**Kick-off: six-axis industrial robot arm for rented laser-cutting cells**

Our launch customer rents out cutting cells to body, tank and frame shops. Each cell moves several times a year, and new operators drive it into its end positions. We need a floor-standing arm that carries a fibre-laser head through this. Plan for 1,500 a year.

**Performance**
- 25 kg payload at 1,853 mm reach, from the base axis to the wrist centre; the head, its fibre and its hoses come on top.
- At least 180°/s on the three main axes, 360°/s on the next two and 720°/s at the tool. Base swing of at least 300°.
- The wrist holds 50 N m about its roll and tilt axes and 30 N m about the tool axis.
- Taught points repeat within ±0.1 mm at the nozzle, 182 mm from the tool axis.
- The head tilts 40° each way with fibre and hoses attached.

**Fit**
- Ahead of the elbow, at most 210 mm wide without tool and hoses.
- Floor mount within 700 x 650 mm, welded to the cell's steel floor frame.
- At most 400 kg complete.
- Tool face to ISO 9409-1-50-4-M6. The head takes four M6 screws on a 96 x 56 mm rectangle.

**Site and service**
- IP67 against dust, spatter and washing. 400 V three-phase, 1 kW average. Every axis holds its position without power.
- After a main axis overruns at full speed with full load, the cell works again within one shift.
- Any motor can be changed with the arm in its cell.

**Cost:** 15,000 dollars at the factory gate, without the laser head.

We have our own machining, grinding and assembly halls, a sheet and welding shop, and regular suppliers of castings, forgings, extrusions, mouldings, rubber, electronics, heat treatment and drive components.

# The design

**What loads the arm**

The worst static case is the arm stretched level: 25 kg, head, hose support and the arm's own weight ask an estimated 1,450 N m of the shoulder. The worst blow is the stretched arm overrunning at full speed, with an estimated 1,150 J at the shoulder and 1,540 J at the base. These two cases settle most of what follows.

**Decisions**

1. **Links that make the reach.** The shoulder stands 75 mm ahead of the base axis. The lower arm is 905 mm and the forearm 865 mm, offset by 120: 75 + 905 + √(865² + 120²) = 1,853 mm.

2. **Iron below, aluminium above.** The base is cast iron, because its weight loads no drive. All moving housings are A356. Iron is about 2.7 times as dense, and the shoulder has only 150 N m to spare.

3. **Forked shoulder and elbow.** An arm bolted to one side of its reducer saves a bearing and a trunnion. But the motor fills the reducer's centre, so the harness would run outside, or both joints would need dearer hollow reducers. In a fork, the right hub carries the torque, and the harness passes through a 128 mm bore in the left trunnion.

4. **Base motor that stands still.** A motor in the turret would add moving weight and a cable that twists. It hangs in the base instead, 101 mm behind the axis, and drives a hollow reducer through a 23:78 gear pair. The harness rises through the middle.

5. **Wrist motors behind the wrist.** A small motor is 131 mm long with its encoder, and the tilt housing is 80 mm wide. Side by side they fill 211 mm before any gearing, over the 210 limit. So both motors sit in the forearm and drive shafts run forward. Hypoid sets turn the drive through 90° and reduce it in one mesh.

6. **Two motor frames.** The base and shoulder share one motor, the elbow takes a shorter stack in the same shields, and J4 to J6 have equal small ones. This serves the cost aim.

| Axis | Needed, N m | Motor x ratio x efficiency | Rated / peak, N m |
|---|---|---|---|
| J1 | acceleration | 12 x 124.6 x 0.85 = 1,271; reducer limits | 1,176 / 2,940 |
| J2 | 1,450 | 12 x 160 x 0.85 = 1,632; reducer limits | 1,600 / 3,060 |
| J3 | 238 from payload, plus links and head | 7 x 101 x 0.85 | 600 / 1,700 |
| J4 | 50 | 1.6 x 69.4 x 0.85 | 94 / 245 |
| J5 | 50, and up to 30 more from J6's drive | 1.6 x 66 x 0.7 | 73 / 150 |
| J6 | 30 | 1.6 x 32 x 0.7, less the mitre pair's loss | 34 / 65 |

J1's main bearing takes 3,920 N m, above J2's peak. J4's takes 1,160 N m against an estimated 1,040. Every motor has a spring-applied brake; J2's holds 18 x 160 = 2,880 N m. Waiting on the brakes also saves power.

7. **Stops that bend and are replaced.** Rubber pads small enough for the gaps can't absorb 1,150 J, and castings would break. Two soft S235 blades, 11 mm thick and 50 wide at the root, reach from the shoulder's cheeks into tracks in the barrel. At S235's tensile strength of 360 MPa, each root bends at 360 x 11 x 50²/4 = 2.5 kN m, about 50 kN at a 50 mm lever. Over 18.7 mm, two absorb about 1,830 J. Dogs set 2° further out would leave 14.3 mm and 1,400 J, less than the 1,540 that gravity and the rotor make of the blow. The elbow has one blade. The base has a C45 pin: its root bends at 2,470 N m, and 30° of bending takes up about 1,300 J, short of the estimated 1,540 there, where the arm swings faster and 75 mm further out.

8. **Sealing each room.** Lids and covers press 1 mm nitrile gaskets to 0.85. Lip seals close the wrist's joints and the left ends of J2 and J3; on the drive side of J1 to J4 the reducers' outer seals do it. Sealant closes bare flanges and screws. J1 to J3 run in grease, J4 and the wrist's hypoid sets in oil.

9. **Harness inside, process lines outside.** The arm's wires twist along J1 and J4 inside plastic liners. At J2 and J3 they wind as flat spirals of 420 and 440 mm. The rear socket keeps phases, brakes and encoders in separate modules. Batteries keep the encoders' turn counts while the arm travels unplugged. Fibre and hoses wear sooner and change with the head, so a boom above the elbow carries the hoses in two conduits, and the fibre hangs free.

**Making 1,500 a year**

- **Base and large housings:** sand cast, then milled. Dies for parts this large are hard to repay at this volume. Most machined faces carry 3 mm of stock.
- **Covers, motor shields, adapters:** gravity die cast in A356, with draft and 1.5 mm of stock. Elbow and wrist covers each serve both sides.
- **J2 and J3 hubs and trunnions:** cast ductile iron, turned; trunnion journals ground.
- **Shafts, tool flange, tubes, spacers, pins:** turned from bar, with bearing seats ground.
- **Spur gears:** 16MnCr5, hobbed and case hardened, bores ground.
- **Blades, dogs, pinion blocks, motor plate, head adapter:** milled.
- **Lids, shims, washer ring, boom plates:** cut flat. The floor plate is flame cut, and the boom is sawn and welded.
- **Liners and encoder caps:** injection moulded. **Gaskets and bumpers:** die cut. **Encoder boards:** assembled FR4.
- **Bought:** reducers, hypoid and mitre gears, stators, rotors, brakes, bearings, seals, socket, battery box, conduit holders and laser head.

**Assembly and service**

1. Build the motors on the bench.
2. Lower the J1 reducer into the base, fit its motor from below and press in the stop pin.
3. Bolt on the turret; fit cable tube and liner.
4. Slide J2's adapter and reducer into the lower arm, screw in its stop dogs, hang it in the turret and fit the hub.
5. Put motor, bearing, seal and trunnion through the left cheek, then the blades.
6. Build and hang the elbow the same way, then add the forearm.
7. Build the wrist on the bench, shim its gears, plug in its motors and bolt it on.
8. Pin the harness, threaded link by link as the arm grew, to the socket, fill in grease and oil, close the remaining covers and set each axis on its zero marks.
9. On site, pin and bolt the arm to its plate; add head and boom.

A J2 or J3 motor comes out through the left cheek while the slung link stays on its reducer. J4's leaves through the elbow's rear opening, and the wrist's after unbolting the wrist. J1's is lowered, tilted and drawn out behind the connector plate.

**Check against the brief**

- **Reach:** met, 1,853 mm.
- **Payload:** to be tested. Gravity asks an estimated 1,450 of 1,600 N m at J2. A ratio of 145.6:1 would leave 2%, which the links may use up, as the pieces outweigh the mass budget. At 160:1 the motor gives 12 x 160 x 0.85 = 1,632 N m, capped by the reducer's 1,600, at 187°/s. The 10% in hand must be confirmed with the links' weighed masses.
- **Speeds:** met for each axis alone: 205, 187, 260, 415, 415 and 880°/s. Met in combination too: tilting also turns the tool drive, so at 360°/s of tilt and 5,000 rpm the tool axis would have 5,000/32 x 6 − 360 = 578°/s in the worse direction. So the small motors are wound for 5,800 rpm, at 1.6 A: 5,800/32 x 6 − 360 = 728°/s.
- **Base swing:** met, 340° against 300: pin and dog meet at 180 − asin(21/144) = 171.6° each way, just past the axis limits of ±170°.
- **Wrist moments:** met: 94, 73 and 34 N m for each axis alone. The tool drive's torque also acts on the tilt axis, which then needs 50 + 30 = 80 N m in the worse direction. Holding that still takes at most 80/66 = 1.2 of the motor's 1.6 N m, since friction helps. Lifting it takes 80/(66 x 0.7) = 1.7 N m, above the motor's rating; the axis's peak of 150 covers that only for short moves.
- **Repeatability:** to be tested. The mitre pair's 0.01 mm of backlash alone gives 0.01 x 182/25 = 0.07 mm at the nozzle. The play of the hypoid sets and reducers has still to be added.
- **Head tilt:** to be tested. The hoses limit J4 and J5 to 45° each way and J6 to 90°.
- **Width ahead of the elbow:** met by forearm and wrist, 186 of 210 mm. The boom's front plate above them is 280 mm wide. The buyer must say whether it counts as hoses; if not, its holders must stand one behind the other on a narrower plate.
- **Floor mount:** met, 620 x 570 mm within 700 x 650, in weldable S235.
- **Mass:** met by estimate. The budget is 311 kg, but the pieces add up to about 350 of the 400 allowed; to be weighed.
- **Tool and head interfaces:** met, four M6 on a 50 mm circle round a 31.5 mm recess, and four M6 on 96 x 56 mm.
- **IP67:** to be tested. The elbow's rear gasket is only 3.7 mm wide at its sides, where it and its cover must be widened if it leaks, and the drive side of J1 to J4 depends on the outer seals with which the reducers are ordered.
- **400 V, 1 kW average:** wound for 400 V; average to be tested on a cutting cycle.
- **Holding without power:** met, a brake on every axis. The tightest, J5's, holds 2 x 66 = 132 N m against 80.
- **Overrun:** missed at J1, J2 and J3. Each blade lies behind one cover; J2 has one on either side. J3's energy margin is slight, and leaves out gravity and the spinning rotor; both must be counted, and the blade enlarged to suit. Its blow, about 46 kN x 102 mm = 4.7 kN m, also passes mostly through J4's bearing, rated for 1,160 N m; that needs its maker's word or a larger bearing. At J2 gravity and rotor add an estimated 440 J: 1,150 + 440 = 1,590 J, against the blades' 1,830. Weighed links must confirm that margin, and a bench test that the blades neither tear nor jam in their tracks. J2 is missed because its blow, about 12.5 kN m with peaks of 16, is over three times the moment that J1's bearing is rated for. The handbook asks for a check of the bearings after each overrun, and the reducer's maker must confirm that blow or supply a larger bearing, for which base and turret would have to grow. Missed at J1: its pin takes up too little, and can't be drawn without lifting the turret. The base needs a stop for 1,540 J and the rotor's share that is changed from outside; its size has to be worked out.
- **Motor change in the cell:** to be tried on the first arm, J1's above all.
- **Cost:** not costed; suppliers' prices and our own hours must be added up against the 15,000 dollars before release. Two motor frames, shared covers, sand-cast housings and solid reducers at J2 and J3 serve it.

**Stops and bearings still to be worked out**

The base's new stop, a larger elbow blade and larger bearings for J1 and J4 are not in the model that follows, and these questions hold up its release.

design.py (build123d, millimetres) builds the pieces and their assembly, and ends with product, the parts list, where each made piece names the folder of its shop programs. Its other words: bodies: what moves as one, the first standing still; joins: how the copies of a body hold; joints: a tree, each at 0 in the pose drawn; stops: copies that meet at the end of a range; couples: gears, screws, belts and cables; cables: drawn only; order: each copy with the way it comes from, and how far; show: about six seconds of the product at work; stands: false if it is held, hung or bolted down; mounted: what a wall, door or bench holds; yearly: how many are made in a year; spec: the ratings, loads, sizes and flows of such a product; drives: what moves each axis; tools: tool points with their payload; harnesses: wires and cables with their ends, holds and runs, cut to length. Part 1 of 6:

FILE: design.py
"""Six-axis industrial robot arm, 25 kg and 1853 mm, fully enclosed, with a fibre-laser cutting head."""

import math
from bisect import bisect
from contextlib import contextmanager
from functools import cache
from itertools import accumulate
from typing import NamedTuple

from build123d import *


# ---------------------------------------------------------------- axes and pose
SHOULDER_HEIGHT, SHOULDER_FORWARD = 650, 75
ARM_LENGTH, ELBOW_OFFSET, FOREARM_LENGTH, FLANGE_DISTANCE = 905, 120, 865, 100
ARM_LEAN, FOREARM_DIP = 11, 13
ELBOW_BEND = ARM_LEAN + FOREARM_DIP

# ---------------------------------------------------------------- shop sizes
STOCK = 3  # on the machined faces of sand castings
DIE_STOCK = 1.5  # on those of gravity die castings
LEAD_IN = 0.5
PRESS = 0.04
K5, N7 = 0.003, 0.012  # ball bearings' fits: over a journal's radius, under a housing's diameter
G6, H7 = 0.011, 0.01  # for a ring that slides into place: under a journal's radius, over a housing's diameter
P6, M7 = 0.018, 0.012  # roller bearings' fits: under a steel and under an aluminium housing's diameter
GEAR_GRIP = 0.015  # under the shaft's diameter; with retaining compound each gear after J6's reduction then holds 110 N m without play, and its key backs that up
SHRINK = 0.00125  # a rotor's interference, as a share of its bore
PILOT_PLAY = 0.12  # on large spigots, whose seats are milled round and not bored
DIAMOND_PLAY = {6: 0.016, 12: 0.025}  # f7: under the diameter of a diamond pin's head
DIAMOND_PRESS = {6: 0.023, 12: 0.034}  # s6: over the diameter of its shank
DIAMOND_LENGTH, DIAMOND_PINS = {6: 14, 12: 24}, {6: "Small diamond pin", 12: "Large diamond pin"}
GASKET, GASKET_GAP = 1, 0.85
PITCH = {3: 0.5, 4: 0.7, 5: 0.8, 6: 1, 8: 1.25, 10: 1.5, 12: 1.75, 16: 2}
TAP_DRILL = {3: 2.5, 4: 3.3, 5: 4.2, 6: 5, 8: 6.8, 10: 8.5, 12: 10.2, 16: 14}
CLEARANCE = {3: 3.4, 4: 4.5, 5: 5.5, 6: 6.6, 8: 9, 10: 11, 12: 13.5, 16: 18}
CAP_HEAD = {3: (5.5, 2.5), 4: (7, 3), 5: (8.5, 4), 6: (10, 5), 8: (13, 6), 10: (16, 8), 12: (18, 10), 16: (24, 14)}  # ISO 4762: across, key
BUTTON_HEAD = {3: (5.7, 1.65, 2), 4: (7.6, 2.2, 2.5), 5: (9.5, 2.75, 3), 6: (10.5, 3.3, 4), 8: (14, 4.4, 5), 10: (17.5, 5.5, 6)}  # ISO 7380: across, high, key
KEYS = {9: (3, 1.8, 1.4), 10: (3, 1.8, 1.4), 12: (4, 2.5, 1.8), 17: (5, 3, 2.3), 19: (6, 3.5, 2.8), 22: (6, 3.5, 2.8)}  # DIN 6885 by shaft: width, depth in the shaft, depth in the hub
BEARINGS = {"6000": (10, 26, 8), "6001": (12, 28, 8), "6204": (20, 47, 14), "6205": (25, 52, 15), "6810": (50, 65, 7), "6828": (140, 175, 18),
            "6902": (15, 28, 7), "32907": (35, 55, 14), "NKIA5903": (17, 30, 18), "NKX12": (12, 21, 23)}
THRUST_D, THRUST_T, THRUST_WASHER = 26, 9, 2.5  # the ball thrust part of an NKX12
M8_WASHER = (8.4, 16, 1.6)  # ISO 7089
SHIM, SHEET_SHIM = 1, 0.91  # nominal: each is picked or ground to suit at assembly
PORT, PORT_WAY = 8, 5  # the thread of a lubricant plug, and the passage behind it
MARK = 1.587  # the width of a zero mark

# The sides from which a piece is machined; heights count outward.
RIGHT = Plane((0, 0, 0), (0, 1, 0), (1, 0, 0))
LEFT = Plane((0, 0, 0), (0, -1, 0), (-1, 0, 0))
FRONT = Plane((0, 0, 0), (1, 0, 0), (0, -1, 0))
REAR = Plane((0, 0, 0), (-1, 0, 0), (0, 1, 0))
TOP = Plane((0, 0, 0), (1, 0, 0), (0, 0, 1))
UNDER = Plane((0, 0, 0), (1, 0, 0), (0, 0, -1))
CENTRE = [(0, 0)]


# ---------------------------------------------------------------- modelling helpers
def polar(radius, angle, at=(0, 0)):
    return at[0] + radius * math.cos(math.radians(angle)), at[1] + radius * math.sin(math.radians(angle))


def bolt_circle(pcd, count, first=0, at=(0, 0)):
    return [polar(pcd / 2, first + k * 360 / count, at) for k in range(count)]


def both(points):
    """The points and their mirror images."""
    return [(s * u, v) for u, v in points for s in (1, -1)]


def around(points, at):
    return [(at[0] + u, at[1] + v) for u, v in points]


def flipped(points):
    return [(-p[0], *p[1:]) for p in points]


def block(x0, x1, y0, y1, z0, z1):
    return Solid.make_box(x1 - x0, y1 - y0, z1 - z0, Plane((x0, y0, z0)))


def rod(d, h0, h1, side=TOP, at=(0, 0), d1=None):
    """A cylinder or cone from height h0 to h1 over that side."""
    foot = Plane(side.from_local_coords((*at, h0)), side.x_dir, side.z_dir)
    return Solid.make_cylinder(d / 2, h1 - h0, foot) if d1 is None else Solid.make_cone(d / 2, d1 / 2, h1 - h0, foot)


def spun(profile, side=TOP, at=(0, 0)):
    """The (radius, height) profile revolved about that side's normal."""
    face = Face(Wire.make_polygon([(r, 0, h) for r, h in profile]))
    return Solid.revolve(face, 360, Axis.Z).moved(side.location * Pos(*at))


def outline(circles, inset=0, height=0, side=TOP):
    """A taut band round circles (u, v, radius) that are listed anticlockwise."""
    rings = [(u, v, r - inset) for u, v, r in circles]
    normals = [math.degrees(math.atan2(b[1] - a[1], b[0] - a[0]) - math.acos((a[2] - b[2]) / math.dist(a[:2], b[:2])))
               for a, b in zip(rings, rings[1:] + rings[:1])]
    point = lambda ring, angle: side.from_local_coords((*polar(ring[2], angle, ring), height))
    edges = []
    for k, ring in enumerate(rings):
        start, end = normals[k - 1], normals[k]
        edges.append(Edge.make_three_point_arc(point(ring, start), point(ring, start + (end - start) % 360 / 2), point(ring, end)))
        edges.append(Edge.make_line(point(ring, end), point(rings[(k + 1) % len(rings)], end)))
    return Wire(edges)


def corners(width, height, radius, at=(0, 0)):
    """The corner circles of a rounded rectangle."""
    return [(at[0] + a * (width / 2 - radius), at[1] + b * (height / 2 - radius), radius) for a, b in ((1, 1), (-1, 1), (-1, -1), (1, -1))]


def slab(circles, h0, h1, side=TOP, inset=0):
    return Solid.extrude(Face(outline(circles, inset, h0, side)), side.z_dir * (h1 - h0))


def tapered(circles, stations, side=TOP):
    """The outline carried through (height, inset) stations."""
    return Solid.make_loft([outline(circles, inset, height, side) for height, inset in stations], ruled=True)


def prism(points, h0, h1, side=TOP):
    return Solid.extrude(Face(Wire.make_polygon([side.from_local_coords((*p, h0)) for p in points])), side.z_dir * (h1 - h0))


def rounded(points, side, height):
    """A face through (u, v, corner radius) points."""
    sheet = Face(Wire.make_polygon([side.from_local_coords((u, v, height)) for u, v, _ in points]))
    for u, v, radius in points:
        if radius:
            sheet = sheet.fillet_2d(radius, [sheet.vertices().sort_by_distance(side.from_local_coords((u, v, height)))[0]])
    return sheet


def level(shape, side, height):
    """The edges that lie wholly at that height."""
    return [e for e in shape.edges() if all(abs((e @ t).dot(side.z_dir) - height) < 0.01 for t in (0, 0.37, 1))]


def section(x, y0, y1, z0, z1, n_above, n_below, slope):
    """The outline across X at x: y0 to y1 wide at z = 0, z0 to z1 high. n: 2 an ellipse, 6 nearly square, above and below. Both halves lean in by slope, the draft."""
    y, half, edges = (y0 + y1) / 2, (y1 - y0) / 2, []
    for high, n in ((z1, n_above), (z0, n_below)):
        lean = slope * abs(high)
        turns = [k * math.pi / 400 for k in range(401)]
        rise = [abs(math.sin(t)) ** (2 / n) if 0 < k < 400 else 0 for k, t in enumerate(turns)]
        fine = [Vector(x, y + (half - lean * r) * math.copysign(abs(math.cos(t)) ** (2 / n), math.cos(t)), high * r) for t, r in zip(turns, rise)]
        run = [0, *accumulate((b - a).length for a, b in zip(fine, fine[1:]))]
        spots = [(bisect(run, s := run[-1] * k / 12) - 1, s) for k in range(1, 12)]
        points = [fine[0], *(fine[i] + (fine[i + 1] - fine[i]) * ((s - run[i]) / (run[i + 1] - run[i])) for i, s in spots), fine[-1]]
        ways = [Vector(0, -lean, way * high).normalized() * (run[-1] / 12) for way in (1, -1)]
        edges.append(Edge.make_spline(points, ways, parameters=list(range(13)), scale=False))
    return Wire(edges)


def even(rows, count):
    """Rows at even steps, on curves that pass through the given ones and never overshoot them."""
    steps = [b[0] - a[0] for a, b in zip(rows, rows[1:])]
    rates = [[(v - u) / h for u, v in zip(a, b)] for a, b, h in zip(rows, rows[1:], steps)]
    slopes = [rates[0], *([2 * p * q / (p + q) if p * q > 0 else 0 for p, q in zip(a, b)] for a, b in zip(rates, rates[1:])), rates[-1]]
    out = []
    for i in range(count):
        s, k = i * sum(steps) / (count - 1), 0
        while k < len(steps) - 1 and s > steps[k]:
            s, k = s - steps[k], k + 1
        t, h = s / steps[k], steps[k]
        out.append([(1 + 2 * t) * (1 - t) ** 2 * a + t * (1 - t) ** 2 * h * p + t * t * (3 - 2 * t) * b + t * t * (t - 1) * h * q
                    for a, b, p, q in zip(rows[k], rows[k + 1], slopes[k], slopes[k + 1])])
    return out


def sculpted(rows, at, count=20, draft=1.5):
    """A smooth solid along X of the plane through rows (x, y0, y1, z0, z1, n above, n below), parted at z = 0."""
    return Solid.make_loft([at * section(*r, math.tan(math.radians(draft))) for r in even(rows, count)])


# ---------------------------------------------------------------- machined features
class Cut(NamedTuple):
    """A machined feature at each of the points, from height top down to floor over its side."""
    kind: str  # face, slot, bore, plunge, seat, mouth (the lead-in alone), spigot, rebate, pocket, track, groove, mark, drill, ream or tap
    side: Plane
    points: list
    d: float  # a face or slot gives (width, height), a rebate or pocket its play round the outline
    top: float
    floor: float
    cored: float = 0  # the diameter that is already open; for a spigot, the face round it
    through: bool = False
    under: float = 0  # the narrower opening in a floor that carries stock
    pilot: float = 0  # how far a tap's drill runs on, where that is further than usual


def face(side, height, size, at=(0, 0), stock=STOCK):
    return Cut("face", side, [at], size, height + stock, height)


def fork_slot(side, half, closed, opening, top, floor):
    """Both inner faces of a fork, from its closed end out to its opening."""
    return Cut("slot", side, [(0, (closed + opening) / 2)], (2 * half, opening - closed), top, floor)


def zero_mark(side, start, end, top, depth=1.5):
    """One of the two lines that meet across a joint when it stands at zero."""
    return Cut("mark", side, [start, end], MARK, top, top - depth)


def track(side, width, radius, start, end, top, floor):
    """A groove with round ends about the side's origin, anticlockwise from one angle to the other."""
    return Cut("track", side, [polar(radius, angle) for angle in (start, (start + end) / 2, end)], width, top, floor)


def radial(axis, angle, at=(0, 0)):
    """The side that looks away from the axis of another, at that angle; v runs along that axis."""
    return Plane(axis.from_local_coords(at), axis.from_local_coords(polar(1, angle + 90)), axis.from_local_coords(polar(1, angle)))


def bore(side, d, top, floor, cored=0, points=CENTRE, under=0):
    return Cut("bore", side, points, d, top, floor, cored, under=under)


def plunged(side, points, d, top, floor, cored=0):
    """Too deep for a mill: a long flat-bottom drill cuts it, and a cored hole is bored to H7."""
    return Cut("plunge", side, points, d, top, floor, cored)


def seat(side, d, top, floor, cored=0, points=CENTRE, under=0):
    """An H7 bore with a lead-in."""
    return Cut("seat", side, points, d, top, floor, cored, under=under)


def drilled(side, points, d, top, floor):
    return Cut("drill", side, points, d, top, floor, through=True)


def cleared(side, points, m, top, floor):
    return drilled(side, points, CLEARANCE[m], top, floor)


def reamed(side, points, d, top, depth, through=False):
    return Cut("ream", side, points, d, top, top - depth, through=through)


def tapped(side, points, m, top, depth, through=False):
    return Cut("tap", side, points, m, top, top - depth, through=through)


def pilot_depth(cut):
    """How far the full drill diameter runs past a thread or a reamed length."""
    return cut.pilot or (2 * PITCH[cut.d] if cut.kind == "tap" else 1)


def cutters(cut):
    """What the feature takes away."""
    if cut.kind in ("face", "slot"):
        (u, v), (w, h) = cut.points[0], map(abs, cut.d)
        return [block(u - w / 2, u + w / 2, v - h / 2, v + h / 2, cut.floor, cut.top + 2).moved(cut.side.location)]
    band = lambda circles, grow: slab(circles, cut.floor, cut.top + 1, cut.side, -grow)
    if cut.kind in ("rebate", "pocket"):
        return [band(cut.points, cut.d)]
    if cut.kind == "groove":
        return [band(cut.points, cut.d / 2) - band(cut.points, -cut.d / 2)]
    if cut.kind == "track":
        plan = Face(Wire([Edge.make_three_point_arc(*cut.points)]).offset_2d(cut.d / 2))
        return [Solid.extrude(plan, (0, 0, cut.top + 1 - cut.floor)).moved(cut.side.location * Pos(0, 0, cut.floor))]
    if cut.kind == "mark":
        return [band([(*p, 0) for p in cut.points], cut.d / 2)]
    r, top, floor = cut.d / 2, cut.top, cut.floor
    mouth = [(r, top - LEAD_IN), (r + LEAD_IN + 0.1, top + 0.1), (0, top + 0.1)] if cut.kind in ("seat", "mouth", "ream") else [(r, top + 0.1), (0, top + 0.1)]
    if cut.kind == "spigot":
        profile = [(r, floor), (cut.cored / 2, floor), (cut.cored / 2, top + 1), (r - LEAD_IN, top + 1), (r - LEAD_IN, top), (r, top - LEAD_IN)]
    elif cut.kind in ("tap", "ream") and not cut.through:
        pilot, end = TAP_DRILL[cut.d] / 2 if cut.kind == "tap" else r - 0.1, floor - pilot_depth(cut)
        profile = [(0, end - pilot * math.tan(math.radians(20))), (pilot, end), (pilot, floor), (r, floor), *mouth]
    else:
        profile = [(0, floor - 0.5 * cut.through), (r, floor - 0.5 * cut.through), *mouth]
    return [spun(profile, cut.side, p) for p in cut.points]


def machine(cuts):
    """Takes the features out of the part that is being built, the large ones first."""
    for kinds in (("face", "slot"), ("bore", "plunge", "spigot", "rebate"), ("seat", "pocket"), ("track", "groove", "mark", "mouth", "drill", "ream", "tap")):
        if tools := [tool for cut in cuts if cut.kind in kinds for tool in cutters(cut)]:
            add(tools, mode=Mode.SUBTRACT)


def broken(profile, size=LEAD_IN):
    """A turned (radius, height) profile, listed anticlockwise, with its square outside corners chamfered."""
    out = []
    for a, b, c in zip(profile[-1:] + profile, profile, profile[1:] + profile[:1]):
        come, go = Vector(b) - Vector(a), Vector(c) - Vector(b)
        if b[0] > 0 and come.normalized().cross(go.normalized()).Z > 0.99 and min(come.length, go.length) > 2.1 * size:
            out += [tuple(Vector(b) - come.normalized() * size)[:2], tuple(Vector(b) + go.normalized() * size)[:2]]
        else:
            out.append(b)
    return out


def keyway(shaft, h0, h1):
    """The slot for a key in a hub, toward +x."""
    width, _, depth = KEYS[shaft]
    return block(0, shaft / 2 + depth, -width / 2, width / 2, h0 - 1, h1 + 1)


def keyseat(shaft, middle, length):
    """The seat for a key in a shaft, toward +x."""
    width, depth, _ = KEYS[shaft]
    return slab([(0, middle + s * (length - width) / 2, width / 2) for s in (1, -1)], shaft / 2 - depth, shaft, RIGHT)


def thinning(module):
    """What each tooth of a spur gear gives to the backlash; the mesh has twice that, and the motor is set to it within its spigot's play."""
    return 0.02 * module


def toothed(module, teeth):
    """The face of an involute spur gear of 20 degrees, with a tooth on +x."""
    pitch = module * teeth / 2
    base, tip, root = pitch * math.cos(math.radians(20)), pitch + module, pitch - 1.25 * module
    involute = lambda r: math.tan(a := math.acos(min(base / r, 1))) - a
    half = lambda r: math.degrees((math.pi * module / 2 - thinning(module)) / (2 * pitch) + involute(pitch) - involute(r))
    radii = [root + (tip - root) * k / 5 for k in range(6)]
    edges = []
    for k in range(teeth):
        middle, step = k * 360 / teeth, 360 / teeth
        edges += [Edge.make_spline([Vector(polar(r, middle - half(r))) for r in radii]),
                  Edge.make_three_point_arc(polar(tip, middle - half(tip)), polar(tip, middle), polar(tip, middle + half(tip))),
                  Edge.make_spline([Vector(polar(r, middle + half(r))) for r in radii[::-1]]),
                  Edge.make_three_point_arc(polar(root, middle + half(root)), polar(root, middle + step / 2), polar(root, middle + step - half(root)))]
    return Face(Wire(edges))


def gaps(module, teeth, h0, h1):
    """What the hob takes out of a blank."""
    ring = Face(Wire.make_circle(module * teeth / 2 + 3 * module), [toothed(module, teeth).outer_wire()])
    return Solid.extrude(ring.moved(Pos(0, 0, h0)), (0, 0, h1 - h0))


# ---------------------------------------------------------------- servo motors; z = 0 is the mounting face
class Frame(NamedTuple):
    name: str
    square: float
    corner: float
    flats: float  # across the eight-sided body
    flange: float
    spigot: float
    spigot_height: float
    mount_pcd: float
    mount_screw: int
    tie_pcd: float
    tie_screw: int
    front: float  # lengths of the shields, the stack and the brake
    stack: float
    rear: float
    brake: float
    cavity: float
    air_gap: float  # the stator's bore
    front_bearing: str
    rear_bearing: str
    seal: tuple
    body: float  # the shaft under the rotor
    shaft: int
    shaft_length: float
    key_length: float
    end_screw: int

    @property
    def back(self):
        """The rear face of the brake."""
        return -(self.front + self.stack + self.rear + self.brake)

    @property
    def shoulder(self):
        """Where a pinion stops on the shaft."""
        return self.spigot_height + 1


LARGE = Frame("Large", 130, 160, 128, 12, 110, 4, 145, 8, 116, 5, 36, 80, 32, 24, 106, 72, "6205", "6204", (25, 40, 6), 32, 22, 42, 28, 6)
SHORT = LARGE._replace(name="Short", stack=40)
SMALL = Frame("Small", 60, 80, 60, 7, 50, 3, 70, 4, 52, 3, 22, 50, 20, 22, 45, 30, "6001", "6000", (12, 22, 4), 15, 9, 28, 16, 3)
SHIELD_WEB, WAVE_SPRING, BRAKE_HUB_LENGTH = 2, 1, 12
# A brass holder keeps the encoder's magnet 5 clear of the steel shaft: 55 mT at the angle sensor (30 or more wanted), 17 mT at the turn counters (2 wanted).
MAGNET, MAGNET_HOLDER, HOLDER_STEM, SHAFT_SETBACK = (6, 2.5), (9, 7.5), (4, 4), 7
BOARD_D, BOARD_T, BOARD_LIFT, BOARD_SCREWS = 44, 1.6, 3, [(16, 0), (-16, 0)]
BOARD_PLUG_Y = -13
# The brake's spigot sits in the rear shield, and two pins in the brake hold the sensor within 0.15 of the shaft's axis
BRAKE_SPIGOT, BRAKE_EYE, BOARD_PIN, BOARD_PINS = 1.5, 21, (2, 8, 3), both([(14, 9)])  # the pin: diameter, length, depth in the brake
BOARD_PIN_HOLE = BOARD_PIN[0] + 0.05
BRAKE_TIE_R, TIE_SCREW = 46, 5  # a large brake has four threads, for a tie saddle and a tie post
CAP_D, CAP_HEIGHT, CAP_WALL, CAP_WINDOW = 54, 17, 2, (22, 12)
SOCKET_HEIGHT, BRAKE_SOCKET_X = 12, 15


# ---------------------------------------------------------------- reducers; z = 0 is the output face
class Reducer(NamedTuple):
    outside: float
    spigot: float
    carrier: float
    flange_top: float
    flange_bottom: float
    length: float
    case_pcd: float
    case_screws: int
    case_screw: int
    output_pcd: float
    output_screws: int
    output_screw: int
    hollow: float
    ratio: float
    case_end: float
    first_screw: float  # degrees

    @property
    def case_points(self):
        return bolt_circle(self.case_pcd, self.case_screws, self.first_screw)


J1_REDUCER = Reducer(250, 199, 176, -21, -43, 71, 233, 12, 10, 130, 9, 12, 84.2, 36.75, -67, 15)
J2_REDUCER = Reducer(238, 202, 179, -12, -36, 90, 220, 16, 8, 120, 12, 10, 42, 160, -56, 11.25)
J3_REDUCER = Reducer(189, 160, 134, -26, -46, 74, 175, 12, 8, 92, 9, 10, 42, 101, -70, 0)
# J4's main bearings carry forearm, wrist and payload alone: 1040 N m at J3's peak torque, with 25 kg and the head
J4_REDUCER = Reducer(147, 120, 112, -8, -30, 58, 134, 12, 5, 88, 8, 6, 45.2, 27, -54, 15)
OUTPUT_PILOT = 60
ADAPTER_FLOOR, ADAPTER_WALL = 14, 6

# ---------------------------------------------------------------- gear trains: module, pinion, wheel
J1_GEARS, J4_GEARS, WRIST_GEARS = (2, 23, 78), (1, 28, 72), (1, 20, 40)
J5_HYPOID, J6_HYPOID, MITRE = 33, 16, (2.5, 20)
MITRE_BACKLASH = 0.01  # set by the shims behind both gears: 0.07 mm at the nozzle
centres = lambda gears: gears[0] * (gears[1] + gears[2]) / 2

# ---------------------------------------------------------------- floor plate and base; z = 0 is the mounting face
PLATE, PLATE_T, PLATE_BACK = (620, 570), 31.75, 30
FOOT, FOOT_T, FOOT_BOLTS = 343, 26, both([(150, 150), (150, -150)])
FOOT_DOWEL, FOOT_DOWELS = (12, 24), [(156, -116), (-156, 116)]  # they put the arm back where it was taught
COLUMN, COLUMN_CORNER, BASE_HEIGHT, BASE_WALL = 320, 100, 325, 6
LEDGES, LEDGE_HEIGHT = both([(87, -142)]), 292
DECK, DECK_T, DECK_WEB, CROWN_T = 238, 12, 8, 20
GEAR_ROOM_R, COLUMN_DRAFT, GREASE_INLET = 141, 5, 259  # J1's grease goes in on the right, under the reducer, and out over it
# The J1 motor is lowered, tilted and taken out through the window behind the connector plate, while the arm stands on its floor plate
BOX_WIDTH, BOX_BACK, BOX_HEIGHT, PINION_WAY = 206, 250, 262, 86
PANEL, PANEL_T, PANEL_MIDDLE = (192, 216), 6.35, 122
PANEL_SCREWS = around(both([(86, v) for v in (-98, -49, 0, 49, 98)] + [(29, -98), (29, 98)]), (0, PANEL_MIDDLE))
SOCKET_AT, SOCKET_CUT, SOCKET_SCREWS = (36, 130), (36, 108), both([(16, 65), (16, -65)])  # size 24B bulkhead housing
# Its hinged frame takes six modules: three for the phases, one for the brakes, and two for the encoders. Contacts, how many in a row, and their diameter
POWER_MODULE, BRAKE_MODULE, SIGNAL_MODULE = (6, 3, 4.5), (12, 6, 3), (25, 9, 2)
SOCKET_MODULES = dict(zip("abcdef", 3 * [POWER_MODULE] + [BRAKE_MODULE] + 2 * [SIGNAL_MODULE]))
MODULE, MODULE_PITCH, SOCKET_DEPTH = (30, 14), 14.7, 14
BATTERY_AT, BATTERY_CUT, BATTERY_SCREWS = (-28, 150), (58, 58), both([(34, 34), (34, -34)])
SOCKET_FLANGE, BATTERY_FLANGE = (43, 140, 4), (78, 78, 5)
EARTH_AT, EARTH_BAR, EARTH_SCREWS = (-26, 72), (74, 9, 8), [(32, 0), (-32, 0)]
BASE_EARTH, BASE_EARTH_Y, LOCK_WASHER, LUG_T = (-44, 46), 218, 0.6, 1  # a cast lug behind the connector plate, left bare
J1_MOTOR_AT = (0, centres(J1_GEARS))
BASE_FLOOR, BASE_RING, BASE_OPENING, BASE_LID, BASE_LID_SEAT = 6, 20, 190, 226, 7  # the lid under the J1 motor
BASE_LID_T, BASE_LID_HOLES = 3.04, bolt_circle(210, 16, 11.25)
STOP_R, STOP_ANGLE, STOP_ROOM = 144, 45, 316
STOP_ROOT, STOP_HEAD, STOP_SOCKET, STOP_TAPER = 30, 22, 42, 38
STOP_LEDGE, STOP_NOTCH, STOP_GAP = 285, (84, 126), 1.5  # the notch: its width, and the radius of its back
DOG, DOG_TOOTH, DOG_SCREWS = (68, 22, 16), 20, both([(23, 0)])  # its foot is so long, wide and deep
J1_MARK = 135
J1_TUBE, J1_TUBE_FLANGE, J1_SEAL = (56, 49), (88, 5), (56, 70, 7)
J1_SLEEVE, J1_SLEEVE_PCD = (84, 62), 73
POST_D, POST_Y, POST_TIE = 12, -16, 90  # the post on the floor to which the harness is tied, on J1's axis
BRIDGE = (44, 10, 8)  # a tie bridge is so long, wide and thick

# ---------------------------------------------------------------- turret; the origin is on J2
J1_AT = (0, SHOULDER_FORWARD)
TURRET_BOTTOM, TURRET_FLOOR, TURRET_WALL, SKIRT_R = -322, -192, 7, 165
CHEEK_IN, CHEEK_OUT, CHEEK_RELIEF = 190, 239, 2  # the milled inner faces stand so far off the cast ones
TURRET_SIDE = [(0, 0, 141), (-83, -205, 42), (-72, -350, 8), (240, -350, 8), (190, -228, 52)]
TURRET_BOWL = [(SKIRT_R, TURRET_BOTTOM - STOCK, 0), (SKIRT_R + 3, -316, 0), (276, -222, 200), (318, -170, 60), (330, -100, 0), (330, 160, 0)]  # radius, height, blend
TROUGH, TABLE_HALF = -218, 118
SLOPE_TOP, SLOPE_ANGLE = -58, 47
REAR_SLOPE_TOP, REAR_SLOPE_ANGLE = 192, 45  # behind the lid the table falls away too, and leaves the arm room while its stop blades bend
DISH = (450, 9.5, 14)  # radius, depth and lean of the hollow for the arm in the slope's upper edge
SHOULDER_COVER = [(0, 0, 139), (-44, -136, 82), (102, -136, 82)]
SHOULDER_DOME = [(0, 0), (13, 0.7), (46, 72)]
SHOULDER_SCREWS = [(-74, 106, 125), (-129, 4, 178), (-120, -105, 186), (-68, -204, 250), (55, -208, 270), (170, -160, 340), (150, -40, 17), (74, 106, 55)]  # y, z, and where the notch opens
TURRET_LID, TURRET_LID_T, TURRET_OPENING, LID_GASKET = 216, 9.53, 176, (210, 186)
TURRET_LID_SCREWS, TURRET_LID_SEAT = bolt_circle(198, 6, 0, J1_AT), TURRET_FLOOR - 1.6
J1_OUTPUT = BASE_HEIGHT - J1_REDUCER.flange_bottom - SHOULDER_HEIGHT
TURRET_PLATE_T, WASHER_RING = 18, (156, 104, 3.04)  # the steel ring spreads the J1 screws' load on the aluminium
# The web and the collar that take the arm's moment from the cheeks to J1. Radius and height
TURRET_WEB = [(172, -330), (172, -303), (152, -294), (147, -272), (138, -266), (104, -266), (84, -262.5)]
# Where the right cheek bends into the bowl, its front and rear walls carry J2's torque; there they swell inward in flat cones, as the left one's front wall does for its stop blade
ROOT_X, ROOT_Z, ROOT_CONE = 190, -205, (200, 50)
CHEEK_ROOTS = [(ROOT_X, -125, 5, 34), (ROOT_X, 237, 200, 20), (-ROOT_X, -125, 5, 20)]  # x, y of the skin, the direction in which the wall swells, and how thick it gets
# J1's old grease rises beside the cable tube, and leaves through a drilled rib and a plug in the turret's back
OUTLET_ANGLE, OUTLET_RISER, OUTLET_FACE, OUTLET_Z = 100, 36, 176, J1_OUTPUT + 8.5
OUTLET_PLUG, OUTLET_THREAD, OUTLET_STEP = 12, 16, 96  # the way is drilled wider from the plug to this radius
TURRET_EARTH = (106, -48)  # on the left cheek
TURRET_BRIDGE = Pos(-104, SHOULDER_FORWARD, -247)
BUMPER, BUMPER_X, BUMPER_DOWN, BUMPER_SPLAY = (24, 56, 10), 92, 41, 14  # they cushion the arm where the stroke of J2's stop blades ends
LUG_X, LUG_AT, LUG_SIZE = 206, (78, -296), (104, 42)
LUG_PADS = [(136, 216), (-216, -164)]  # from x to x behind the lugs; the right one runs in to the collar, which that lug's riser feeds
CHEEK_PADS, CHEEK_PAD_X, CHEEK_PAD_R = (178, 95), 214, 145  # angles on the right cheek
LEFT_PAD, SKIRT_BOSS = (-222, 72), (160, 190, 26)  # x and angle on the left cheek; radius, angle and diameter under it


class Mount(NamedTuple):
    """How a hub or trunnion sits in its cheek."""
    floor: float  # of the recess for its flange
    pilot: float
    flange: float
    flange_t: float
    pcd: float
    screws: int
    screw: int
    screw_length: int

    @property
    def top(self):
        return self.floor + self.flange_t

    @property
    def points(self):
        return bolt_circle(self.pcd, self.screws, 180 / self.screws)


class Pivot(NamedTuple):
    """A driven hub on the right and a hollow trunnion on the left, both put in through the cheeks of a fork.
    The hub's flange carries the torque by friction, the trunnion's only its bearing."""
    reducer: Reducer
    barrel: float  # half the length of the link between the cheeks
    hub: Mount
    trunnion: Mount
    adapter: float  # its length, and that of its bolted rim
    rim: float
    outlet: tuple  # for the grease, behind the reducer: height over the motor's face, angle, and the barrel's radius there

    @property
    def output(self):
        return self.barrel - 2

    @property
    def motor(self):
        """The mounting face of the motor."""
        return self.output + self.reducer.flange_bottom - self.adapter

    @property
    def shoulder(self):
        """Where the adapter's rim is bolted to the barrel."""
        return self.motor + self.adapter - self.rim

    @property
    def outlet_side(self):
        return radial(RIGHT, self.outlet[1])

    @property
    def mounts(self):
        return (RIGHT, self.hub), (LEFT, self.trunnion)


J2 = Pivot(J2_REDUCER, CHEEK_IN - 1, Mount(215, 158, 206, 14, 182, 12, 10, 30), Mount(206, 178, 212, 10, 196, 8, 8, 25), 70, 31, (45, 0, 138))
J3 = Pivot(J3_REDUCER, 143, Mount(160, 128, 176, 10, 154, 12, 8, 25), Mount(160, 178, 204, 10, 192, 8, 6, 25), 44, 44, (17, -45, 110))
# Trunnion, seal and support bearing come out through the left cheek, and the motor after them, while the link hangs on its reducer
SUPPORT, SUPPORT_WAY, PIVOT_SEAL, HUB_INLET = "6828", LARGE.corner + 6, 8, [(19, 0)]
# The harness crosses J2 and J3 as a flat spiral under the left cover. Its outer end is tied to the trunnion, and its inner end to a post that stands on the motor's brake
# and reaches out through the trunnion
SPIRAL_R, SPIRAL_START, TIE_POSTS, TIE_POST_FLATS, TIE_POST_THREAD = 94, -45, {"J2": 130, "J3": 90}, 8, 8
BRAKE_TIES = {"J2": ((180, 20), (0, 30)), "J3": ((270, 20), (180, -20))}  # the post and the saddle on the brake: angle, and skew from the tangent
TRUNNION_BORE, LINER_WALL, LINER_FLANGE, LINER_SCREWS = 128, 2, 170, bolt_circle(154, 2, -20)
# The bores inside the barrels' threads are machined; J3's has a relief for each corner of the motor's flange. Diameter and depth
J2_WAY, J3_WAY, J3_RELIEFS = (198, 28), (156, 26), bolt_circle(114, 4, 45)

# ---------------------------------------------------------------- the stops of J2 and J3
STOP_OVERRUN = 0.3  # from each end of the range to the first touch
TRACK_WIDTH, TRACK_WALL = 15.875, 6
BLADE_T, BLADE_FILLET, BLADE_SLOT, BLADE_BOSS = 11, 4.8, 13, (7, 10)  # the boss stands so far round the foot, and so much further at its ends
BLADE_TIP_GAP, BLADE_SCREW_SINK = 3, 0.5
BARREL_DOG, BARREL_DOG_NOSE, BARREL_DOG_SCREW = (8, 12.7, 19), (6, 12), 4  # between its round ends, wide and high; its nose is so long and high


class Stop(NamedTuple):
    """A soft steel blade is bolted into a cheek, under the cover, and reaches into a track in the end of the barrel. A steel dog at each end of the track meets it.
    At speed the blade bends and takes up the arm's energy before the castings meet."""
    pivot: Pivot
    sides: tuple
    limits: tuple
    stroke: float  # the degrees in which the blade bends
    track_r: float
    track_depth: float
    radius: float  # where the blade stands, seen from the right
    angle: float
    seat: float  # the floor of the pocket for its foot
    root: float  # its widths
    tip: float
    foot: tuple  # between its screws, wide and high
    slot: float  # the length of its way through the cheek
    screw: int
    screw_length: int

    @property
    def floor(self):
        """Of the track."""
        return self.pivot.barrel - self.track_depth

    @property
    def length(self):
        return self.seat - self.floor - BLADE_TIP_GAP

    @property
    def screw_seat(self):
        return self.foot[2] - self.screw - BLADE_SCREW_SINK

    @property
    def touches(self):
        """The axis's angles at which the dogs meet the blade."""
        return self.limits[0] - STOP_OVERRUN, self.limits[1] + STOP_OVERRUN

    def dogs(self, side):
        """Their angles in the barrel as that side sees them: where the track starts, and where it ends."""
        width = self.tip + (self.root - self.tip) * (BARREL_DOG_NOSE[1] - BLADE_TIP_GAP) / self.length
        apart = math.degrees(math.asin((width + TRACK_WIDTH) / 2 / math.hypot(self.track_r, BARREL_DOG[0])) + math.atan2(BARREL_DOG[0], self.track_r))
        start, end = self.angle - self.touches[1] - apart, self.angle - self.touches[0] + apart
        return (start, end) if side == RIGHT else (180 - end, 180 - start)

    def facing(self, side):
        """The blade's angle as that side sees it."""
        return self.angle if side == RIGHT else 180 - self.angle

    def plan(self, side, span, width, at=(0, 0)):
        """The end circles of a slot along the blade's foot."""
        middle = polar(self.radius, self.facing(side), at)
        return [(*polar(s * span / 2, self.facing(side) + 90, middle), width / 2) for s in (1, -1)]


# J2 has a blade in each cheek
J2_STOP = Stop(J2, (RIGHT, LEFT), (-109, 127), 8.5, 126, 19.5, 125.3, 308, CHEEK_OUT - 10, 50, 28, (92, 24, 25), 72, 10, 30)
J3_STOP = Stop(J3, (RIGHT,), (-222.5, 80.5), 5, 102, 23.5, 101.3, 270, 163, 41, 25, (76, 18, 20), 58, 8, 25)

# ---------------------------------------------------------------- lower arm; the origin is on J2, z runs to J3
SHOULDER_R, SHOULDER_WAIST, ARM_WALL = 138, 116, 6
ARM_ROWS = [(30, 150, -128, 128, 3.0), (120, 152, -114, 122, 3.1), (200, 141, -90, 118, 3.0), (300, 133, -73, 118, 2.9),
            (400, 131, -64, 120, 2.8), (500, 133, -60, 117, 2.8),
            (570, 139, -61, 110, 2.8), (620, 159, -64, 98, 2.9), (670, 171, -70, 88, 3.3), (800, 172, -90, 94, 4)]  # z, half width, front, back, fullness of the front
ARM_ROOM_ROWS = [(20, 124, -100, 100, 3.0), (120, 142, -105, 109, 3.1), (200, 135, -83, 110, 3.0),
                 (300, 127, -67, 108, 2.9), (400, 125, -58, 109, 2.8), (500, 127, -54, 106, 2.8),
                 (570, 132, -55, 99, 2.8), (620, 151, -57, 89, 2.9), (670, 163, -63, 81, 3.2), (745, 164, -72, 80, 3.6)]
ARM_BACK_FULLNESS, PRONG_BUMP = 3.8, (135, -44, 742, 29)
FORK_IN, FORK_OUT = J3.barrel + 1, 175
CROTCH = [(FORK_IN + 2, 830), (FORK_IN, 786), (128, 762), (107, 725), (96, 688), (77, 652), (47, 627), (0, 618)]
SCOOP_R, SCOOP_TILT, SCOOP_TIPS = 80, 13, ((-63, 418), (119, 330))
ELBOW_COVER = [(0, 0, 122), (0, -210, 78)]
ELBOW_DOME = [(0, 0), (13, 0.7), (32, 25)]
ELBOW_SCREWS = [(s * y, z, 90 + s * (angle - 90)) for y, z, angle in ((90, 67, 37), (98, -76, -12), (65, -230, -17)) for s in (1, -1)]
ARM_BOSS, ARM_BOSS_X = (0, 215), 168
ARM_BRIDGES = [Pos(x, 0, z) * Rot(0, 90, 0) for x, z in ((-108, 190), (-128, 622))]  # behind the hatch and below the fork's window
HATCH, HATCH_AT, HATCH_FACE, HATCH_T = (150, 150), (0, 205), 70, 4.76  # in the back, for J2's plugs and encoder
HATCH_RAMPS, HATCH_MARGIN, HATCH_FRAME = (45, 24), 6, 15  # it lies in a hollow, which passes the turret's lid; the hollow's lower and upper slope
HATCH_PLAN, HATCH_OPENING = corners(*HATCH, 22, HATCH_AT), corners(HATCH[0] - 36, HATCH[1] - 36, 20, HATCH_AT)
HATCH_SCREWS = around(both([(u, s * v) for u, v in ((21, 66), (61, 61), (66, 21)) for s in (1, -1)]), HATCH_AT)
REAR_BUMPERS = both([(90, 244)])  # beside the hatch: they meet the turret where the rear stroke of J2's stop blades ends
FORK_FACE_FROM, FORK_RELIEF = 806, 3  # below this, no cutter reaches the inner faces, and they are cast back

# ---------------------------------------------------------------- elbow housing; the origin is on J3
ELBOW_R, ELBOW_WAIST, ELBOW_WALL = 120, 107, 6
J3_FEED_PAD = 4  # the reducer's seat is cast this much thicker, so that the rim's risers feed the threaded shoulder under it; it is bored away
ELBOW_CORNER = [(*polar(68, angle), 40) for angle in range(44, 129, 28)]  # the core chamfers the corner where the left wall meets the barrel
ELBOW_CORNER_ROWS = [(80, -16), (92, -16), (108, 0)]
J4_FACE, ELBOW_BACK = 205, 119
ELBOW_ROWS = [(-J4_FACE - STOCK, 36, 202, 85, 2), (-170, 24, 202, 90, 2.1), (-120, -6, 200, 96, 2.3),
              (-60, -50, 197, 102, 2.6), (20, -50, 192, 103, 2.8), (80, 0, 180, 98, 3),
              (ELBOW_BACK + STOCK, 44, 168, 90, 3.5)]  # y, bottom, top, half width, fullness
J4_MOTOR_ANGLE, J4_MOTOR_FACE, BULKHEAD_T = 202, 108, 10
J4_MOTOR_SPIN = 7  # it leaves 4 of wall between the nearest thread and the seat of J4's seal
J4_MOTOR_AT = polar(centres(J4_GEARS), J4_MOTOR_ANGLE, (0, ELBOW_OFFSET))
J4_TUBE, J4_TUBE_FLANGE, J4_SEAL, J4_SLEEVE = (30, 25), (58, 4), (30, 40, 5), (45, 34)
REAR_OPENING_AT = (0, 106)
REAR_OPENING = corners(160, 80, 12, REAR_OPENING_AT)
REAR_COVER, REAR_DOME = corners(168, 114, 30, REAR_OPENING_AT), [(0, 0), (9, 0.5), (22, 16)]
REAR_SCREWS = [(x, z, angle) for x in (46, -46) for z, angle in ((155, 90), (57, 270))]
BOOM_AT, BOOM_PAD, BOOM_PAD_D = (0, 6), 196, 112
BOOM_PCD, BOOM_PIN, BOOM_SLOTS = 92, 10, (30, 150)
BOOM_SCREWS = [polar(BOOM_PCD / 2, angle) for angle in BOOM_SLOTS]
BOOM_PAD_T, BOOM_BOSSES = 8, [(BOOM_AT, 17), *((at, 21) for at in around(BOOM_SCREWS, BOOM_AT))]  # the pad is hollow but for a boss under each hole
ELBOW_PLUG = (-88, 112)  # y and z, on the left: the dry room is leak-tested here

ELBOW_SCOOP = [(-ELBOW_PLUG[0], ELBOW_PLUG[1], 11), (4 - ELBOW_PLUG[0], ELBOW_PLUG[1] + 34, 2)]
J4_PORTS, J4_PORT_X = [(-136, 70), (-136, 146)], 80  # drain and filler of J4's oil, on the right
ELBOW_BOSS, ELBOW_BOSS_R = corners(46, 36, 16, (103, 0)), 134  # under the barrel, on the right
J4_MARK_Z, J4_MARK_X = -6, 93.5
FOREARM_WAY, FOREARM_WAY_ANGLE = [(78, 0, 24), (0, 1, 84), (-78, 0, 24), (-78, -60, 24), (78, -60, 24)], J3_STOP.touches[0] - J3_STOP.stroke  # the back of the crotch is cut away for the forearm
ELBOW_BRIDGE = Pos(2, 62, ELBOW_OFFSET + 8) * Rot(180, 0, 90)

# ---------------------------------------------------------------- forearm and wrist body; the origin is on J4, over J3
JOINT_FACE, FOREARM_WALL, ROOT_T = 445, 5, 16
FOREARM_SECTION = (92, 69, 50, 32)  # half width, half height, upper and lower chamfer
JOINT_BOLTS, JOINT_FLANGE, JOINT_DOWELS = both([(50, 50), (62, -56)]), 16, [(0, 59), (0, -61)]
PRONG_IN, PRONG_OUT, PRONG_R, SLOT_END = 41, 76, 62, 712
WRIST_COVER = [(-FOREARM_LENGTH, 0, 61), (-672, -37, 24), (-672, 37, 24)]
WRIST_DOME = [(0, 0), (7, 0.4), (13, 6)]
WRIST_SCREWS = [(y, s * z, s * angle) for y, z, angle in ((-700, 55, 90), (-808, 55, 90), (-910, 32, 145)) for s in (1, -1)]
WRIST_SCREWS += [(-654, 0, 0)]  # in the rear edge
WRIST_LID, WRIST_LID_AT, WRIST_LID_T, WRIST_LID_PAD = (76, 92), (0, -545), 4.76, 70
WRIST_OPENING = corners(WRIST_LID[0] - 28, WRIST_LID[1] - 28, 8, WRIST_LID_AT)
WRIST_LID_SCREWS = around([(0, -38), (0, 38), *both([(30, v) for v in (-38, 0, 38)])], WRIST_LID_AT)
SHAFT_X, HYPOID_OFFSET, WRIST_MOTOR_Z = 61, -18, -4
WRIST_MOTOR_X = SHAFT_X - math.sqrt(centres(WRIST_GEARS) ** 2 - (HYPOID_OFFSET - WRIST_MOTOR_Z) ** 2)
# The motor plate closes the spur gears' room on an O-ring, and two pins hold its motors in mesh
MOTOR_PLATE_T, MOTOR_PLATE_SCREWS, MOTOR_PLATE_DOWELS = 9.53, both([(24, 37), (79, 10), (40, -48.5)]), [(0, 37), (0, -48.5)]
MOTOR_PLATE = [(79, 10, 7.5), (24, 37, 7.5), (-24, 37, 7.5), (-79, 10, 7.5), (-SHAFT_X, HYPOID_OFFSET, 27), (-40, -48.5, 7.5), (40, -48.5, 7.5), (SHAFT_X, HYPOID_OFFSET, 27)]
PLATE_SEAL = [(36, 12, 17.5), (-36, 12, 17.5), (-SHAFT_X, HYPOID_OFFSET, 24.4), (SHAFT_X, HYPOID_OFFSET, 24.4)]
PLATE_CORD, PLATE_GROOVE, GEAR_BORE = 1.78, (2.381, 1.4), 43.5
KEEPER, KEEPER_SCREWS, KEEPER_NIP = (43, 24, 1.9), bolt_circle(35.5, 3), 0.1  # it clamps a drive shaft's bearing
# Each prong is an oil bath of its own, filled to four fifths, so that its hypoid set dips in every pose; the right one also feeds the mitre gears. It reaches back
# along its drive shaft to a lip seal. The spur gears run in grease behind a closed wall, and the room between is dry. Two plugs under each fill and vent it
SHAFT_SEAL, SHAFT_WAY, DRY_ROOM_END = (15.875, 25.4, 6.35), 21, 647
OIL_PORTS, OIL_PORT_FACE = both([(60, 735), (60, 850)]), 62.5  # seen from below
GREASE_PORTS, GREASE_PORT_FACE = both([(26, 468)]), 69
SPUR_ROOM = (88, 60, 10, (0, -6))
FLANGE_HOLLOW = (66, 30, 10, (0, 47))  # over the spur gears' room the casting is cored out up to the joint's flange
WRIST_SIDE_HOLES = [(-462, 12), (-462, -30)]
GEAR_WALL, POCKET_FLOOR = 476, 47
BLOCK, BLOCK_BACK = (50, 46, 30), 59  # long, high, thick; its distance behind J5
BLOCK_SCREWS, BLOCK_DOWELS = [(18, 17.5), (43, 17.5), (7, -17.5), (32, -17.5)], [(7, 17.5), (43, -17.5)]
RING_D, RING_FACE, RING_T, RING_PCD, RING_PILOT, RING_HUB = 94, 69.5, 7, 39, 24, (61, 80)
RING_PULLER = bolt_circle(44, 2, 90)  # two M5 threads in the J6 ring
RING_SCREWS, RING_DOWELS = bolt_circle(RING_PCD, 6, 30), bolt_circle(RING_PCD, 2)
FOREARM_BRIDGE = Pos(0, -267, -31) * Rot(0, 0, 90)

# ---------------------------------------------------------------- tilt housing and flange; the origin is the wrist centre
TILT_HALF, TILT_R, NOSE_D, NOSE_END = PRONG_IN - 1, 46, 78, 76
J5_BEARING_OUT = POCKET_FLOOR + BEARINGS["6810"][2]
J5_SEAL, J6_SEAL = (50, 62, 5), (42, 55, 5)
QUILL_END, QUILL_PILOT, QUILL_PCD = 60, 33, 40
SEAL_LEAD = (46.5, 3.3)  # the taper that leads each journal into its J5 seal, to DIN 3760: its small end and its length
MITRE_FRONT, MITRE_BACK = 15, 35
CROSS_MITRE, FLANGE_MITRE, MITRE_KEYWAY = (17, 30), (17, 41), 19  # bore and hub; the keyways stop here, with 4.8 of rim under the teeth
TILT_ROOM, FAR_BEARING = 30, 29
# The flange runs in two taper roller bearings, back to back in a cartridge; the ground spacer between them sets their preload
J6_BEARINGS, CARTRIDGE_D, RETAINER_T, RETAINER_PCD = (MITRE_BACK, 63), 62, 10, 70
LOCK_NUT = (15, 1, 25, 5)  # KM2: thread, pitch, across, thick
FLANGE_D, FLANGE_T, FLANGE_RECESS, FLANGE_PCD = 63, 8, 31.5, 50  # ISO 9409-1-50-4-M6

# ---------------------------------------------------------------- laser head and conduit boom
HEAD_AXIS, HEAD_ADAPTER, HEAD_SCREWS = 192, (112, 76, 12), both([(48, 28), (48, -28)])
BOOM_FOOT_T, BOOM_SWING, RISER = 6.35, 8, (57.15, 3, 24)
BOOM_BAR, BOOM_BAR_FROM, BOOM_BAR_TO = (63.5, 25.4, 2), 44, -378
BOOM_TUBE, BOOM_RISE, BOOM_KNEE, BOOM_HEEL, BOOM_REACH = (139.7, 19.05, 2), 31, -414, 76, 184
HOLDER_PLATE, HOLDER_PLATE_T, HOLDER_X, REAR_PLATE_Y = (280, 92), 3.04, 86, -8
HOLDER, HOLDER_AXIS, HOLDER_THREAD, CONDUIT_D = (104, 44, 80), 42, 19, 42


def tie_bridge(place, height):
    """A cast bar along x for the harness, on two legs; its top is z = 0."""
    long, wide, thick = BRIDGE
    return place * (block(-long / 2, long / 2, -wide / 2, wide / 2, -height, 0) - block(wide - long / 2, long / 2 - wide, -wide, wide, -height - 1, -thick))


# ---------------------------------------------------------------- base
def column_side(z):
    return COLUMN / 2 - COLUMN_DRAFT * z / (BASE_HEIGHT + STOCK)


def stop_notch(grow=0):
    width, back = STOP_NOTCH
    return Rot(0, 0, STOP_ANGLE) * tapered(corners(80, width, 14, (back + 40, 0)), [(STOP_LEDGE - 7 * grow, 1 - grow), (BASE_HEIGHT + STOCK + 1, -grow)])


STOP_AT = polar(STOP_R, STOP_ANGLE)
BASE_CUTS = [
    face(UNDER, 0, (FOOT + 20, 480), (0, -40)),
    bore(UNDER, LARGE.corner + 6, -DECK + STOCK, -DECK, PINION_WAY - 2, [(0, -J1_MOTOR_AT[1])]),
    seat(UNDER, LARGE.spigot, -DECK, -DECK - 5, PINION_WAY - 2, [(0, -J1_MOTOR_AT[1])]),
    tapped(UNDER, bolt_circle(LARGE.mount_pcd, 4, 45, (0, -J1_MOTOR_AT[1])), 8, -DECK, 15),
    face(TOP, BASE_HEIGHT, (COLUMN, COLUMN)),
    seat(TOP, J1_REDUCER.spigot + PILOT_PLAY, BASE_HEIGHT, BASE_HEIGHT - CROWN_T - 1, J1_REDUCER.spigot - 2 * STOCK),
    seat(TOP, J1_SEAL[1], DECK + DECK_T, DECK + DECK_T - J1_SEAL[2], 60),
    tapped(TOP, J1_REDUCER.case_points, 10, BASE_HEIGHT, CROWN_T, through=True),
    tapped(TOP, LEDGES, 8, LEDGE_HEIGHT, 13),
    plunged(TOP, FOOT_BOLTS, 33, FOOT_T + 4, FOOT_T),
    cleared(UNDER, FOOT_BOLTS, 16, 0, -FOOT_T),
    reamed(UNDER, [(x, -y) for x, y in FOOT_DOWELS], FOOT_DOWEL[0], 0, FOOT_DOWEL[1] / 2 + 1),
    face(REAR, BOX_BACK, (BOX_WIDTH + 14, BOX_HEIGHT + 20), (0, BOX_HEIGHT / 2)),
    tapped(REAR, PANEL_SCREWS, 5, BOX_BACK, 9),
    tapped(REAR, [BASE_EARTH], 5, BASE_EARTH_Y, 10),
    tapped(RIGHT, [(0, GREASE_INLET)], PORT, column_side(GREASE_INLET), column_side(GREASE_INLET) - GEAR_ROOM_R + 1, through=True),
    bore(UNDER, BASE_LID + 4, 0, -BASE_LID_SEAT, BASE_OPENING, [(0, -J1_MOTOR_AT[1])]),
    tapped(UNDER, around(BASE_LID_HOLES, (0, -J1_MOTOR_AT[1])), 5, -BASE_LID_SEAT, 8),
    seat(TOP, STOP_ROOT, STOP_LEDGE, STOP_LEDGE - STOP_SOCKET, 0, [STOP_AT]),
    zero_mark(TOP, polar(154, J1_MARK), polar(166, J1_MARK), BASE_HEIGHT, 3),
]
COLUMN_PLAN = corners(COLUMN, COLUMN, COLUMN_CORNER)
BOX_PLAN = corners(BOX_WIDTH + 8, 160, 8, (0, BOX_BACK + STOCK + 5 - 80))
BOX_DRAFT, BOX_CHAMFER = 4, 1  # the chamfer round the panel's face is cast in, since no cutter reaches those edges


def box_end():
    """All that lies in front of the panel's face as cast, and inside its chamfer."""
    def frame(y):
        grow = BOX_BACK - BOX_CHAMFER - y
        half, lean = BOX_WIDTH / 2 + 4 + grow, BOX_DRAFT / (BOX_HEIGHT + STOCK)
        right = [(half - lean * (z + STOCK), z) for z in (-FOOT, BOX_HEIGHT + grow)]
        return Wire.make_polygon([(x, y, z) for x, z in right + flipped(right)[::-1]])

    return Solid.make_loft([frame(0), frame(BOX_BACK + STOCK)], ruled=True)


@cache
def base_outside():
    top = BASE_HEIGHT + STOCK
    with BuildPart() as part:
        with BuildSketch(Plane.XY.offset(-STOCK)):
            RectangleRounded(FOOT + 1, FOOT + 1, 22)
        extrude(amount=FOOT_T + STOCK + 1.5, taper=1.5)
        add(tapered(COLUMN_PLAN, [(0, 0), (top, COLUMN_DRAFT)]) & spun([(0, 0), (200, 0), (200, top - 62), (160, top), (0, top)]))
        fillet([e for e in level(part.part, TOP, FOOT_T + 1.5) if (e @ 0.5).length < 190 and max(abs((e @ 0.5).X), abs((e @ 0.5).Y)) < 165], 8)
        add(tapered(BOX_PLAN, [(-STOCK, 0), (BOX_HEIGHT, BOX_DRAFT)]) & box_end())  # connector box
        for x, y in LEDGES:
            way = Rot(0, 0, math.degrees(math.atan2(y, x)) + 90)
            add(way * tapered(corners(84, 60, 14, (0, -181)), [(LEDGE_HEIGHT, 1), (top + 1, 0)]), mode=Mode.SUBTRACT)
        add(stop_notch(), mode=Mode.SUBTRACT)
    return part.part
